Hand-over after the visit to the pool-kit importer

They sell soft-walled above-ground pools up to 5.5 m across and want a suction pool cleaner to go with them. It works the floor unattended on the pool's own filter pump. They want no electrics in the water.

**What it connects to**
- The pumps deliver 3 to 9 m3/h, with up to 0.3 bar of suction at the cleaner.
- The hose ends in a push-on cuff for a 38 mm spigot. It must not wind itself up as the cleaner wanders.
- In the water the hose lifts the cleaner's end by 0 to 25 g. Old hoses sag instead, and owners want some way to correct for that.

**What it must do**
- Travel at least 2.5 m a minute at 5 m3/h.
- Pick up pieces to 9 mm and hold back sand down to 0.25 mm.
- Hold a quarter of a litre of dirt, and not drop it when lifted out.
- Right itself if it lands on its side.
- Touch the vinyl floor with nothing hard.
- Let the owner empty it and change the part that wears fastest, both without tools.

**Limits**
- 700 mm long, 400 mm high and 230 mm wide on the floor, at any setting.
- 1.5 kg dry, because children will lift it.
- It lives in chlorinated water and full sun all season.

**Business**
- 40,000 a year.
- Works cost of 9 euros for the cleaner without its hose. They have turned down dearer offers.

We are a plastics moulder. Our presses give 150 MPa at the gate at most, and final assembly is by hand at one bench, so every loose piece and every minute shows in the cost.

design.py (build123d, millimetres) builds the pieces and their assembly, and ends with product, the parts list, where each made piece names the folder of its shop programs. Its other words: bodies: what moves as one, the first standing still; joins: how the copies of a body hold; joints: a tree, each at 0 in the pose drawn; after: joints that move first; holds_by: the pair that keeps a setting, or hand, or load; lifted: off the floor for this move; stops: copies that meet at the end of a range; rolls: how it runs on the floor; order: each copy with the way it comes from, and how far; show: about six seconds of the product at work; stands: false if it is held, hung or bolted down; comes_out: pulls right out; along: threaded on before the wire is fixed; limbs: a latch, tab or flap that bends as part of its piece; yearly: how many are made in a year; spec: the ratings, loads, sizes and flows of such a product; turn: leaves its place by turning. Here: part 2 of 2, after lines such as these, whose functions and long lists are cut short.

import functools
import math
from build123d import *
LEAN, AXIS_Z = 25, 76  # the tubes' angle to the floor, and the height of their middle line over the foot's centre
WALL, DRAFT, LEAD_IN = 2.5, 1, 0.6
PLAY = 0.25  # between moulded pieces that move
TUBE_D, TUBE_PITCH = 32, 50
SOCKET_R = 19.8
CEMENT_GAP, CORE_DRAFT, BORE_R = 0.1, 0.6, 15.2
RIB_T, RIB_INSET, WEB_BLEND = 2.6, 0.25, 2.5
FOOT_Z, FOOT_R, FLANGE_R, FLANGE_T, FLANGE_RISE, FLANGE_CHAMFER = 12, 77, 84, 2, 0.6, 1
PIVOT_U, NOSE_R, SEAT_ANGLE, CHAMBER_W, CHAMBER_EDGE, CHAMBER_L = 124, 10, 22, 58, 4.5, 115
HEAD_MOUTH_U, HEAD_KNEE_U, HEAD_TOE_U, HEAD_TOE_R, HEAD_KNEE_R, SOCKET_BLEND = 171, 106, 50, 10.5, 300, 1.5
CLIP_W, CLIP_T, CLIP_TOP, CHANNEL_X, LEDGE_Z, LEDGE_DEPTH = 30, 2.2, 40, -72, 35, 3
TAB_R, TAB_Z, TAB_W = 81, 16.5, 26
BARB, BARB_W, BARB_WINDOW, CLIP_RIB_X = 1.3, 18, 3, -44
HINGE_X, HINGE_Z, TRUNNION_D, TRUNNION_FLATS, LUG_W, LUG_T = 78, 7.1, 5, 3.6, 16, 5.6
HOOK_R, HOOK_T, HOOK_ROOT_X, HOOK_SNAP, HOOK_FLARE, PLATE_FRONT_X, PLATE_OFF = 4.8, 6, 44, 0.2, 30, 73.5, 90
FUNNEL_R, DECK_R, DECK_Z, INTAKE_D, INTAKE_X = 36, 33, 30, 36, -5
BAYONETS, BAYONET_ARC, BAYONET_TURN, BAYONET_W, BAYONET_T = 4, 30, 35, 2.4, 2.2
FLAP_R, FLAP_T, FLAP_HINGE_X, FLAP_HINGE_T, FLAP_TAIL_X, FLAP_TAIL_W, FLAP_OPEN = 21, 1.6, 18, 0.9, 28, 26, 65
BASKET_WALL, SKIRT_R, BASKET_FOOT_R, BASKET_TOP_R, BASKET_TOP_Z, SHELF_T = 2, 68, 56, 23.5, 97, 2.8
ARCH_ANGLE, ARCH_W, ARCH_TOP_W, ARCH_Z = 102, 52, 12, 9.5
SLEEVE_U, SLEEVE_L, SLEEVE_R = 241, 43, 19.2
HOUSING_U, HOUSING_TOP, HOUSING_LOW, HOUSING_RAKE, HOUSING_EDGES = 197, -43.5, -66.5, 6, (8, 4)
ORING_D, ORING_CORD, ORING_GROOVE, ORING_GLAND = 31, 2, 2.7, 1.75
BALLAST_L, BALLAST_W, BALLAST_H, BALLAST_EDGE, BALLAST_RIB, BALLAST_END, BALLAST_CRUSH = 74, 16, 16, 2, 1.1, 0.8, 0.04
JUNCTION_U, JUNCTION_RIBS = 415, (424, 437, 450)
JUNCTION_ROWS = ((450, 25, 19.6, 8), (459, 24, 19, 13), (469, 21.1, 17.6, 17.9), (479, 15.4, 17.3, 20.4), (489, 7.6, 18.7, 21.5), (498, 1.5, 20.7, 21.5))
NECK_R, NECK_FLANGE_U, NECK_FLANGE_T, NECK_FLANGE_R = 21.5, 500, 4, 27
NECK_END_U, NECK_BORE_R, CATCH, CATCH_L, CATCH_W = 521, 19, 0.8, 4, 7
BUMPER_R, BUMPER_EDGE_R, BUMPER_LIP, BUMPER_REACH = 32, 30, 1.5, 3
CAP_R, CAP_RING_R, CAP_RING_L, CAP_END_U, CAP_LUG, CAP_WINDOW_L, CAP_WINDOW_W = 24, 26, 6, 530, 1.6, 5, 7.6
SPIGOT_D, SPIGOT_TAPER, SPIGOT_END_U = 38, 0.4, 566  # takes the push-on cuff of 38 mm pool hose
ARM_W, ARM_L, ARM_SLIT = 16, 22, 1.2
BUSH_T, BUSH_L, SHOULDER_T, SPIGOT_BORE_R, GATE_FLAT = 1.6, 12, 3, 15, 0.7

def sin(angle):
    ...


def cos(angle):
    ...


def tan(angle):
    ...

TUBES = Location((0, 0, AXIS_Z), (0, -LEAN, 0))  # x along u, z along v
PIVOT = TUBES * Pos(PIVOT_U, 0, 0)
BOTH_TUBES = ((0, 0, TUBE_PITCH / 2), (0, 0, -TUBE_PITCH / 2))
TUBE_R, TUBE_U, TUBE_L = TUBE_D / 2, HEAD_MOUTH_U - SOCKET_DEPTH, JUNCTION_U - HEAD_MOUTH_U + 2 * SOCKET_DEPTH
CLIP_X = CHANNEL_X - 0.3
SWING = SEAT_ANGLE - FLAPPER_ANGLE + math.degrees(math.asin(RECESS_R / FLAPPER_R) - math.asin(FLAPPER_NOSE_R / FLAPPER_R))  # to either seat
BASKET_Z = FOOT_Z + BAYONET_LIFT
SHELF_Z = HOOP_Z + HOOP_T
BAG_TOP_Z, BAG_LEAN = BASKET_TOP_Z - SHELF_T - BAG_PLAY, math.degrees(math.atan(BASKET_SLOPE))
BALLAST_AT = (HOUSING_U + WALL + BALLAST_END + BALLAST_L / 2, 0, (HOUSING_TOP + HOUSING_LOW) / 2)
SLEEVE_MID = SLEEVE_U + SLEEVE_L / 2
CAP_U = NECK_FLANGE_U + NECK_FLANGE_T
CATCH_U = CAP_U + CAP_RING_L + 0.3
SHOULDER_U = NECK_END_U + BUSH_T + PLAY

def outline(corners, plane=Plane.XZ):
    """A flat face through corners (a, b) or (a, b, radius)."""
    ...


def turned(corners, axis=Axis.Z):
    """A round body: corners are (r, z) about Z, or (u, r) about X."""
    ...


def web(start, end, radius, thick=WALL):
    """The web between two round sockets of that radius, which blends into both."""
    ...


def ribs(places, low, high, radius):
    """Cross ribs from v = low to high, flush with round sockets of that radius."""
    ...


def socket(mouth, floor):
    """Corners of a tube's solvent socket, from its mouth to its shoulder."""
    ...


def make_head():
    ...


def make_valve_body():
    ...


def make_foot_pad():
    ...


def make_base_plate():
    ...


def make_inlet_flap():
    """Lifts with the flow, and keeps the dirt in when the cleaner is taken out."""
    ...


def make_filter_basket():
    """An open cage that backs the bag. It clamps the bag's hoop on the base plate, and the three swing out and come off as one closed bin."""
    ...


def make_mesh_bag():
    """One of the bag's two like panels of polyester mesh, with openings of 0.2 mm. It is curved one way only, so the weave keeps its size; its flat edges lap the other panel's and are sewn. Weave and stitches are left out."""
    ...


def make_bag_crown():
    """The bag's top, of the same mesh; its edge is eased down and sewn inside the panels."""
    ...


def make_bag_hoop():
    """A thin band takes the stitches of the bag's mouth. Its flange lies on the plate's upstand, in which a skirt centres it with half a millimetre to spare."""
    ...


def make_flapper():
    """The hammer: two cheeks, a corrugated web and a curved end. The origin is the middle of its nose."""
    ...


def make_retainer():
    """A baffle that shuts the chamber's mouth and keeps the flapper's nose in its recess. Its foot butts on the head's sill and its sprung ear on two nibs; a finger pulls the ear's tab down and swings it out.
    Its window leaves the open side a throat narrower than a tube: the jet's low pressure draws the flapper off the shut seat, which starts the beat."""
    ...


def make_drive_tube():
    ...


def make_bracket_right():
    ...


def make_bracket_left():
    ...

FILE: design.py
def make_friction_ring():
    """A soft O-ring of 50 Shore A, squeezed by a ninth between sleeve and tube, keeps the bracket where it is set. It is drawn unsqueezed."""
    with BuildPart() as ring:
        Torus((ORING_D + ORING_CORD) / 2, ORING_CORD / 2)
    return ring.part


def make_ballast():
    with BuildPart() as ballast:
        with BuildSketch(Plane.YZ):
            RectangleRounded(BALLAST_W, BALLAST_H, BALLAST_EDGE)
        extrude(amount=BALLAST_L / 2, both=True)
    return ballast.part


def lobes(u, apart, radius, waist):
    """A section of the junction: two round lobes, joined by arcs that pass y = +-waist."""
    turn = 2 * math.degrees(math.atan((radius - waist) / apart))
    y, v = radius * cos(turn), apart - radius * sin(turn)
    points = [(u, y, v), (u, 0, apart + radius), (u, -y, v), (u, -waist, 0), (u, -y, -v), (u, 0, -apart - radius), (u, y, -v), (u, waist, 0), (u, y, v)]
    return Face(Wire([Edge.make_three_point_arc(*points[k : k + 3]) for k in (0, 2, 4, 6)]))


@functools.cache
def junction_skin():
    """The junction's outside, as one solid."""
    with BuildPart() as skin:
        loft([lobes(*row) for row in JUNCTION_ROWS])
        crotch_u, _, socket_r, _ = JUNCTION_ROWS[0]
        with Locations(*BOTH_TUBES):
            add(turned([(JUNCTION_U, 0), (JUNCTION_U, socket_r - 0.15, 0.6), (crotch_u, socket_r - 0.05), (crotch_u, 0)], Axis.X))
        add(ribs(JUNCTION_RIBS, -TUBE_PITCH / 2, TUBE_PITCH / 2, socket_r - 0.1))
        add(web(JUNCTION_U, JUNCTION_RIBS[-1], socket_r - 0.1))
        neck_u = JUNCTION_ROWS[-1][0]
        add(turned([(neck_u, 0), (neck_u, NECK_R + 1.1), (NECK_FLANGE_U, NECK_R + 1.5), (NECK_FLANGE_U + 0.6, NECK_FLANGE_R, 0.8), (CAP_U - 0.25, NECK_FLANGE_R, 0.5), (CAP_U, NECK_R),
                    (NECK_END_U - LEAD_IN, NECK_R), (NECK_END_U, NECK_R - LEAD_IN), (NECK_END_U, 0)], Axis.X))
        with BuildPart():  # barbs for the collar's windows
            tip = NECK_R + 0.1 + CATCH
            add(turned([(CATCH_U, NECK_BORE_R), (CATCH_U, tip), (CATCH_U + 1, tip), (CATCH_U + CATCH_L, NECK_R + 0.1), (CATCH_U + CATCH_L, NECK_BORE_R)], Axis.X))
            Box(2 * NECK_END_U, CATCH_W, 2 * CAP_R, mode=Mode.INTERSECT)
    return skin.part


@functools.cache
def junction_bores():
    """The two bores that come from the tubes, the one that goes to the swivel, and the room within the walls, which bounds them."""
    shoulder, top, crotch = TUBE_U + TUBE_L, JUNCTION_ROWS[-2][0] + 4, JUNCTION_RIBS[-1] + RIB_T / 2
    with BuildPart() as within:
        loft([lobes(u, apart, radius - WALL, waist - WALL) for u, apart, radius, waist in JUNCTION_ROWS])
        with Locations(((JUNCTION_U + JUNCTION_ROWS[0][0]) / 2, 0, 0)):
            Box(JUNCTION_ROWS[0][0] - JUNCTION_U, 2 * SOCKET_R, 2 * TUBE_PITCH)
        with Locations(((JUNCTION_ROWS[-1][0] + NECK_END_U) / 2, 0, 0)):
            Box(NECK_END_U - JUNCTION_ROWS[-1][0], 2 * CAP_R, 2 * CAP_R)
    with BuildPart() as twin:
        with Locations(*BOTH_TUBES):
            add(turned([*socket(JUNCTION_U, shoulder), (top, BORE_R - (top - shoulder) * tan(CORE_DRAFT)), (top, 0)], Axis.X))
    single = turned([(crotch, 0), (crotch, NECK_BORE_R - 0.75), (NECK_END_U - BUSH_L, NECK_BORE_R - 0.15),
                     (NECK_END_U - LEAD_IN, NECK_BORE_R), (NECK_END_U, NECK_BORE_R + LEAD_IN), (NECK_END_U, 0)], Axis.X)
    return twin.part, single, within.part


def make_junction():
    twin, single, within = junction_bores()
    with BuildPart() as passage:
        add([twin, single])
        add(within, mode=Mode.INTERSECT)
    with BuildPart() as junction:
        add(junction_skin())
        add(passage.part, mode=Mode.SUBTRACT)
    return junction.part


def make_tail_bumper():
    """A soft ring that touches the floor before the hard tail when the cleaner lies on its side. Its lip rides over the neck's flange and closes behind it."""
    low, high, lip_r = NECK_FLANGE_U - BUMPER_REACH, CAP_U + BUMPER_REACH, NECK_FLANGE_R - BUMPER_LIP
    return turned([(low, NECK_FLANGE_R + 0.2), (low + 1.8, lip_r), (NECK_FLANGE_U + 0.3, lip_r), (NECK_FLANGE_U + 0.3, NECK_FLANGE_R), (CAP_U, NECK_FLANGE_R), (CAP_U, CAP_RING_R + 0.1),
                   (high, NECK_FLANGE_R + 0.2), (high, BUMPER_EDGE_R, 1), ((low + high) / 2, BUMPER_R, 3), (low, BUMPER_EDGE_R, 1)], Axis.X)


def make_bearing_ring():
    """A flanged bush between the junction's neck and the spigot. Suction pulls the spigot's end onto the land inside it, where seal and rub lie at the least radius."""
    low, bore = NECK_END_U - BUSH_L, NECK_BORE_R - BUSH_T
    with BuildPart() as ring:
        add(turned([(low, bore), (low, SPIGOT_BORE_R), (low - BUSH_T, SPIGOT_BORE_R), (low - BUSH_T, NECK_BORE_R - 0.7), (low - BUSH_T + 0.4, NECK_BORE_R - 0.35), (NECK_END_U, NECK_BORE_R - 0.2),
                    (NECK_END_U, NECK_R - PLAY), (NECK_END_U + BUSH_T, NECK_R - PLAY), (NECK_END_U + BUSH_T, bore + 0.5), (NECK_END_U + BUSH_T - 0.4, bore + 0.13)], Axis.X))
    return ring.part


def make_swivel_spigot():
    low, journal, top = NECK_END_U - BUSH_L, NECK_BORE_R - BUSH_T - 0.15, SHOULDER_U + SHOULDER_T
    with BuildPart() as spigot:
        add(turned([(low, SPIGOT_BORE_R), (low, journal - 0.6), (low + LEAD_IN, journal - 0.13), (SHOULDER_U, journal, 0.8), (SHOULDER_U, NECK_R - PLAY), (top, NECK_R - PLAY),
                    (top, SPIGOT_D / 2 + SPIGOT_TAPER, 0.6), (SPIGOT_END_U, SPIGOT_D / 2 - SPIGOT_TAPER, 1.2),
                    (SPIGOT_END_U, SPIGOT_BORE_R + 1.4), (top, SPIGOT_BORE_R + 0.7), (SHOULDER_U, SPIGOT_BORE_R + 0.25)], Axis.X))
        split(bisect_by=Plane.XY.offset(NECK_R - PLAY - GATE_FLAT), keep=Keep.BOTTOM)  # a flat on the shoulder keeps the gate's stub off the collar's bore
    return spigot.part


def cap_bore():
    """The swivel collar's inside: it fits the junction's neck, and its lip traps the spigot's shoulder."""
    bore, lip_u, lip_r = NECK_R + 0.1, SHOULDER_U + SHOULDER_T + PLAY, SPIGOT_D / 2 + SPIGOT_TAPER + PLAY
    return turned([(CAP_U, 0), (CAP_U, bore + 1), (CAP_U + 1.5, bore + 0.17), (lip_u, bore - 0.05),
                   (lip_u, lip_r + 0.3), (lip_u + 0.3, lip_r + 0.05), (CAP_END_U, lip_r), (CAP_END_U, 0)], Axis.X)


def cap_openings(v):
    """Seen from above, at the height v: the window for a barb, and the slit round the arm that carries it."""
    arm, outer = ARM_W / 2, ARM_W / 2 + ARM_SLIT
    slit = [(CAP_U, outer), (CAP_U + ARM_L, outer, 0.5), (CAP_U + ARM_L, arm, 0.5), (CAP_U + ARM_SLIT, arm)]
    window = [(CAP_U + CAP_RING_L, CAP_WINDOW_W / 2, 0.5), (CAP_U + CAP_RING_L + CAP_WINDOW_L, CAP_WINDOW_W / 2, 0.5)]
    return [outline([*side, *((u, -y, *rest) for u, y, *rest in reversed(side))], Plane.XY.offset(v)) for side in (slit, window)]


def make_swivel_collar():
    ring_u = CAP_U + CAP_RING_L
    with BuildPart() as collar:
        add(turned([(CAP_U, 0), (CAP_U, CAP_RING_R), (ring_u, CAP_RING_R - 0.15, 0.8), (ring_u, CAP_R + 0.2), (CAP_END_U, CAP_R - 0.2, 1.5), (CAP_END_U, 0)], Axis.X))

        # Above and below, a sprung arm with a lug and a window snaps over the junction's barb
        with BuildSketch(Plane.YZ.offset(ring_u + CAP_WINDOW_L)):
            RectangleRounded(CAP_WINDOW_W, 2 * (CAP_R + CAP_LUG), 0.8)
        extrude(amount=CAP_END_U - ring_u - CAP_WINDOW_L - 2, taper=DRAFT)
        extrude(cap_openings(0), 2 * CAP_R, both=True, mode=Mode.SUBTRACT)
        add(cap_bore(), mode=Mode.SUBTRACT)
    return collar.part


if __name__ == "__main__":
    tube, ring, panel = make_drive_tube(), make_friction_ring(), make_mesh_bag()
    assembly = Compound(children=[
        Location() * make_head(),  # Head-1
        TUBES * make_valve_body(),  # Valve body-1
        Location() * make_foot_pad(),  # Foot pad-1
        Location() * make_base_plate(),  # Base plate-1
        Location() * make_inlet_flap(),  # Inlet flap-1
        Location() * make_filter_basket(),  # Filter basket-1
        *[Rot(0, 0, turn) * panel for turn in (0, 180)],  # Mesh bag
        Location() * make_bag_crown(),  # Bag crown-1
        Location() * make_bag_hoop(),  # Bag hoop-1
        PIVOT * Rot(0, -SWING, 0) * make_flapper(),  # Flapper-1
        PIVOT * make_retainer(),  # Flapper retainer-1
        TUBES * Pos(TUBE_U, 0, TUBE_PITCH / 2) * tube,  # Upper drive tube-1
        TUBES * Pos(TUBE_U, 0, -TUBE_PITCH / 2) * tube,  # Lower drive tube-1
        TUBES * make_bracket_right(),  # Bracket right-1
        TUBES * make_bracket_left(),  # Bracket left-1
        TUBES * Pos(BALLAST_AT) * make_ballast(),  # Ballast-1
        *[TUBES * Pos(SLEEVE_MID, 0, v) * Rot(0, 90, 0) * ring for _, _, v in BOTH_TUBES],  # Friction ring
        TUBES * make_junction(),  # Junction-1
        TUBES * make_tail_bumper(),  # Tail bumper-1
        TUBES * make_bearing_ring(),  # Bearing ring-1
        TUBES * make_swivel_spigot(),  # Swivel spigot-1
        TUBES * make_swivel_collar(),  # Swivel collar-1
    ])

LIME, WHITE, BLUE = "#a6d42e plastic", "#ececf0 plastic", "#28237f plastic"
ALONG = [cos(LEAN), 0, sin(LEAN)]
ACROSS, UP, DOWN = [0, 1, 0], [0, 0, 1], [0, 0, -1]
TRIM_DOWN, TRIM_UP = HEAD_MOUTH_U - HOUSING_U, JUNCTION_U - SLEEVE_U - SLEEVE_L
CLIP_OPEN, PLATE_OPEN, TRIM_SET = 5, 147, 45
BEATS, BEATS_A_SECOND, STEP = 44, 10, 5  # each closing of a seat stops 0.25 kg of water, whose blow moves the cleaner a step toward its hose: 3 m a minute


def on_tubes(u, v=0):
    return list((TUBES * Pos(u, 0, v)).position)


def back_down(length, angle):
    return [-length * cos(angle), 0, -length * sin(angle)]


INTAKE, OUTLET, SUCTION, CLEAR_BORE, DIRT_D = [INTAKE_X, 0, FOOT_Z + 5], on_tubes(SPIGOT_END_U - 5), 0.3, 20, 9

# Supply: the pool's filter pump, 85 to 375 W and 3 to 9 m3/h, through a 38 mm hose on the spigot. There are no electrics.
# At 5 m3/h the water runs at 2.1 m/s in the open tube and at 0.11 m/s through 125 cm2 of free mesh, and suction holds the foot down with 16 N.
# All of it passes the filter, which has no bypass: a slower beat tells the owner to empty it.
# Under water it weighs 162 g: the float lifts 160 g, and the ballast, 150 mm below it, sinks 130 g and rights the body.
# The foot's large mouldings are of PVC, which sinks, and the tail's of ASA, which nearly floats. So the weight acts 60 mm from the foot's centre, inside the treads,
# and with the pump off the foot lies flat for any lift of the hose from 0 to 41 g. The bracket lifts 45 g in all, and its place on the tubes trims this.
product = {
    "name": "Suction pool cleaner",
    "yearly": 40000,
    "pieces": {
        "Head": {"folder": "head", "material": "PVC", "finish": LIME},
        "Valve body": {"folder": "valve_body", "material": "PVC", "finish": LIME},
        "Foot pad": {"folder": "foot_pad", "material": "TPU", "finish": BLUE},
        "Base plate": {"folder": "base_plate", "material": "PVC", "finish": LIME},
        "Inlet flap": {"folder": "inlet_flap", "material": "silicone", "finish": "blue rubber"},
        "Filter basket": {"folder": "filter_basket", "material": "PVC", "finish": WHITE},
        "Mesh bag": {"folder": "mesh_bag", "material": "fabric", "finish": "white fabric"},
        "Bag crown": {"folder": "bag_crown", "material": "fabric", "finish": "white fabric"},
        "Bag hoop": {"folder": "bag_hoop", "material": "PP", "finish": WHITE},
        "Flapper": {"folder": "flapper", "material": "TPU", "finish": BLUE},
        "Flapper retainer": {"folder": "flapper_retainer", "material": "ASA", "finish": WHITE},
        "Upper drive tube": {"folder": "drive_tube", "material": "PVC", "finish": WHITE},
        "Lower drive tube": {"folder": "drive_tube", "material": "PVC", "finish": BLUE},
        "Bracket right": {"folder": "bracket_right", "material": "ASA", "finish": LIME},
        "Bracket left": {"folder": "bracket_left", "material": "ASA", "finish": LIME},
        "Ballast": {"folder": "ballast", "material": "mild steel S235", "finish": "zinc steel"},
        "Friction ring": {"bought": "ORING 31x2", "material": "rubber EPDM"},
        "Junction": {"folder": "junction", "material": "ASA", "finish": WHITE},
        "Tail bumper": {"folder": "tail_bumper", "material": "TPU", "finish": BLUE},
        "Bearing ring": {"folder": "bearing_ring", "material": "HDPE", "finish": WHITE},
        "Swivel spigot": {"folder": "swivel_spigot", "material": "ASA", "finish": LIME},
        "Swivel collar": {"folder": "swivel_collar", "material": "ASA", "finish": LIME},
    },
    "bodies": {
        "body": ["Head-1"],
        "hammer": ["Flapper-1"],
        "spigot": ["Swivel spigot-1"],
        "bracket": ["Bracket right-1", "Bracket left-1", "Ballast-1", "Friction ring-1", "Friction ring-2"],
        "plate": ["Base plate-1", "Inlet flap-1"],
        "filter": ["Filter basket-1"],
        "liner": ["Mesh bag-1", "Mesh bag-2", "Bag crown-1", "Bag hoop-1"],
    },
    "joins": [
        ["Valve body-1", "Head-1", "glue"],  # PVC solvent cement; in the junction, one for PVC to styrenics
        ["Upper drive tube-1", "Valve body-1", "glue"],
        ["Lower drive tube-1", "Valve body-1", "glue"],
        ["Upper drive tube-1", "Junction-1", "glue"],
        ["Lower drive tube-1", "Junction-1", "glue"],
        ["Swivel collar-1", "Junction-1", "snap"],
        ["Tail bumper-1", "Junction-1", "snap"],  # the soft lip stretches by 6 % over the neck's flange
        ["Foot pad-1", "Head-1", "snap"],  # the soft lip stretches by 2 % over the flange
        ["Inlet flap-1", "Base plate-1", "snap"],
        ["Bracket left-1", "Bracket right-1", "weld"],  # ultrasonic
        ["Ballast-1", "Bracket right-1", "glue"],  # bedded in polyurethane sealant, which fills the gaps between the crush ribs
        ["Ballast-1", "Bracket left-1", "glue"],
        ["Mesh bag-1", "Mesh bag-2", "sew"],
        *[[panel, end, "sew"] for panel in ("Mesh bag-1", "Mesh bag-2") for end in ("Bag crown-1", "Bag hoop-1")],
    ],
    "joints": [
        # The flapper has no pin: its nose rocks in the chamber's recess, with about 2 mm of end play
        {"name": "flapper", "type": "hinge", "on": "body", "moves": "hammer", "at": on_tubes(PIVOT_U), "axis": ACROSS, "range": [0, 2 * SWING], "holds_by": "load"},
        {"name": "swivel", "type": "hinge", "on": "body", "moves": "spigot", "at": on_tubes(NECK_END_U), "axis": ALONG},
        {"name": "trim", "type": "slide", "on": "body", "moves": "bracket", "at": on_tubes(SLEEVE_MID), "axis": ALONG, "range": [TRIM_DOWN, TRIM_UP],
         "holds_by": ["Friction ring-2", "Lower drive tube-1"]},  # both rings grip alike, with 20 to 45 N together
        # The clip's barb holds the plate shut; open, it swings freely until it lies on two soft treads, and it snaps off its trunnions only when square to the foot
        {"name": "plate", "type": "hinge", "on": "body", "moves": "plate", "at": [HINGE_X, 0, HINGE_Z], "axis": [0, -1, 0], "range": [0, PLATE_OPEN],
         "after": {"clip": CLIP_OPEN}, "lifted": True, "holds_by": ["Base plate-1", "Head-1"]},
        # Held crown downward, the basket is turned out of its bayonet and drawn off the plate with the dirt in its bag; then the bag is lifted out by its hoop
        {"name": "basket", "type": "turn-slide", "on": "plate", "moves": "filter", "at": [0, 0, BASKET_Z], "axis": UP, "range": {"turn": [0, BAYONET_TURN], "slide": [0, BASKET_TOP_Z]},
         "after": {"clip": CLIP_OPEN, "plate": PLATE_OPEN, "basket.turn": BAYONET_TURN}, "lifted": True, "comes_out": True, "holds_by": "hand"},
        {"name": "bag", "type": "slide", "on": "filter", "moves": "liner", "at": [0, 0, BASKET_Z], "axis": DOWN, "range": [0, BAG_TOP_Z - SHELF_Z],
         "after": {"clip": CLIP_OPEN, "plate": PLATE_OPEN, "basket.turn": BAYONET_TURN, "basket.slide": BASKET_TOP_Z}, "lifted": True, "comes_out": True, "holds_by": "hand"},
    ],
    "limbs": [  # the clip bends along its whole tongue, not at its root alone
        {"name": "clip", "of": "Base plate-1", "box": [[-TAB_R - 1, -CLIP_W / 2 - 1, FOOT_Z + 0.05], [CHANNEL_X + BARB + 1, CLIP_W / 2 + 1, CLIP_TOP + 1]],
         "at": [CLIP_X - CLIP_T / 2, 0, FOOT_Z], "axis": [0, -1, 0], "range": [0, CLIP_OPEN]},
        {"name": "flap", "of": "Inlet flap-1", "box": [[INTAKE_X - FLAP_R - 1, -FLAP_R - 1, DECK_Z - 1], [FLAP_HINGE_X, FLAP_R + 1, DECK_Z + FLAP_T + 1]],
         "at": [FLAP_HINGE_X, 0, DECK_Z + FLAP_HINGE_T / 2], "axis": ACROSS, "range": [0, FLAP_OPEN]},
    ],
    "stops": [
        {"joint": "flapper", "at": 0, "between": ["Flapper-1", "Valve body-1"]},
        {"joint": "flapper", "at": 2 * SWING, "between": ["Flapper-1", "Valve body-1"]},
        {"joint": "trim", "at": TRIM_DOWN, "between": ["Bracket right-1", "Valve body-1"]},
        {"joint": "trim", "at": TRIM_UP, "between": ["Bracket right-1", "Junction-1"]},
        {"joint": "plate", "at": 0, "between": ["Base plate-1", "Head-1"]},
        {"joint": "plate", "at": PLATE_OPEN, "between": ["Base plate-1", "Foot pad-1"]},
        {"joint": "basket.turn", "at": 0, "between": ["Filter basket-1", "Base plate-1"]},
        {"joint": "bag", "at": 0, "between": ["Bag hoop-1", "Filter basket-1"]},
    ],
    "order": [
        {"put": ["Valve body-1"]},
        {"put": ["Flapper-1"], "from": back_down(1, LEAN + SWING), "travel": 120},  # both drop into the open chamber before the head shuts it
        {"put": ["Flapper retainer-1"], "from": back_down(1, LEAN), "travel": 40},
        {"put": ["Head-1"], "from": back_down(1, LEAN / 2), "travel": 45},
        {"put": ["Upper drive tube-1", "Lower drive tube-1"], "from": ALONG, "travel": 30},
        {"group": "bracket", "steps": [
            {"put": ["Bracket right-1"]},
            {"put": ["Ballast-1", "Friction ring-1", "Friction ring-2"], "from": ACROSS, "travel": 25},
            {"put": ["Bracket left-1"], "from": ACROSS, "travel": 25},
        ]},
        {"put": ["@bracket"], "from": ALONG, "travel": 260},  # it stays on for good once the junction is cemented
        {"put": ["Junction-1"], "from": ALONG, "travel": 40},
        {"put": ["Tail bumper-1"], "from": ALONG, "travel": 30},
        {"put": ["Bearing ring-1"], "from": ALONG, "travel": 20},
        {"put": ["Swivel spigot-1"], "from": ALONG, "travel": 20},
        {"put": ["Swivel collar-1"], "from": ALONG, "travel": 70},
        {"put": ["Foot pad-1"], "from": DOWN, "travel": 20},
        {"group": "bag", "steps": [
            {"put": ["Mesh bag-1"]},
            {"put": ["Mesh bag-2"], "from": [0, -1, 0], "travel": 20},
            {"put": ["Bag crown-1"], "from": DOWN, "travel": 90},
            {"put": ["Bag hoop-1"], "from": DOWN, "travel": 15},
        ]},
        {"group": "bin", "steps": [
            {"put": ["Base plate-1"]},
            {"put": ["Inlet flap-1"], "from": UP, "travel": 15},
            {"put": ["@bag"], "from": UP, "travel": 35},
            {"put": ["Filter basket-1"], "turn": {"at": [0, 0, 0], "axis": UP, "angle": BAYONET_TURN}, "from": UP, "travel": 90},
        ]},
        {"put": ["@bin"], "turn": {"at": [HINGE_X, 0, HINGE_Z], "axis": [0, -1, 0], "angle": PLATE_OFF}, "path": [[-2 * HOOK_R, 0, 0], [0, 0, -30]]},
    ],
    "show": [
        {"move": {"trim": TRIM_SET}, "seconds": 0.6},
        {"move": {"flap": FLAP_OPEN}, "seconds": 0.3},
        *[{"move": {"flapper": 2 * SWING * (beat % 2), "roll": STEP * beat, "swivel": 360 * beat / BEATS}, "seconds": 1 / BEATS_A_SECOND} for beat in range(1, BEATS + 1)],
        {"move": {"flap": 0, "trim": 0}, "seconds": 0.6},
    ],
    "rolls": {"along": [1, 0, 0], "wheels": []},  # it has no wheels: it slides on its treads, a step at each beat
    "stands": False,  # in air it tips onto its tail; under water it stands on its foot
    "spec": {
        "grams": 1250,
        "flows": [  # from either arch to the outlet; then the full bore from the intake to the filter, and from it through either tube
            *[{"of": "water", "bar": SUCTION, "in": [FLANGE_R * cos(a), FLANGE_R * sin(a), ARCH_Z / 2], "out": OUTLET, "open": {"flap": FLAP_OPEN}, "bore": DIRT_D} for a in (-ARCH_ANGLE, ARCH_ANGLE)],
            {"of": "water", "bar": SUCTION, "in": INTAKE, "out": [-CLEAR_BORE / 2, 0, BAG_TOP_Z - CLEAR_BORE], "open": {"flap": FLAP_OPEN}, "bore": CLEAR_BORE},
            *[{"of": "water", "bar": SUCTION, "in": [0, 0, BASKET_TOP_Z + CLEAR_BORE / 2 + 1], "out": OUTLET, "open": {"flapper": seat}, "bore": CLEAR_BORE} for seat in (0, 2 * SWING)],
        ],
    },
}
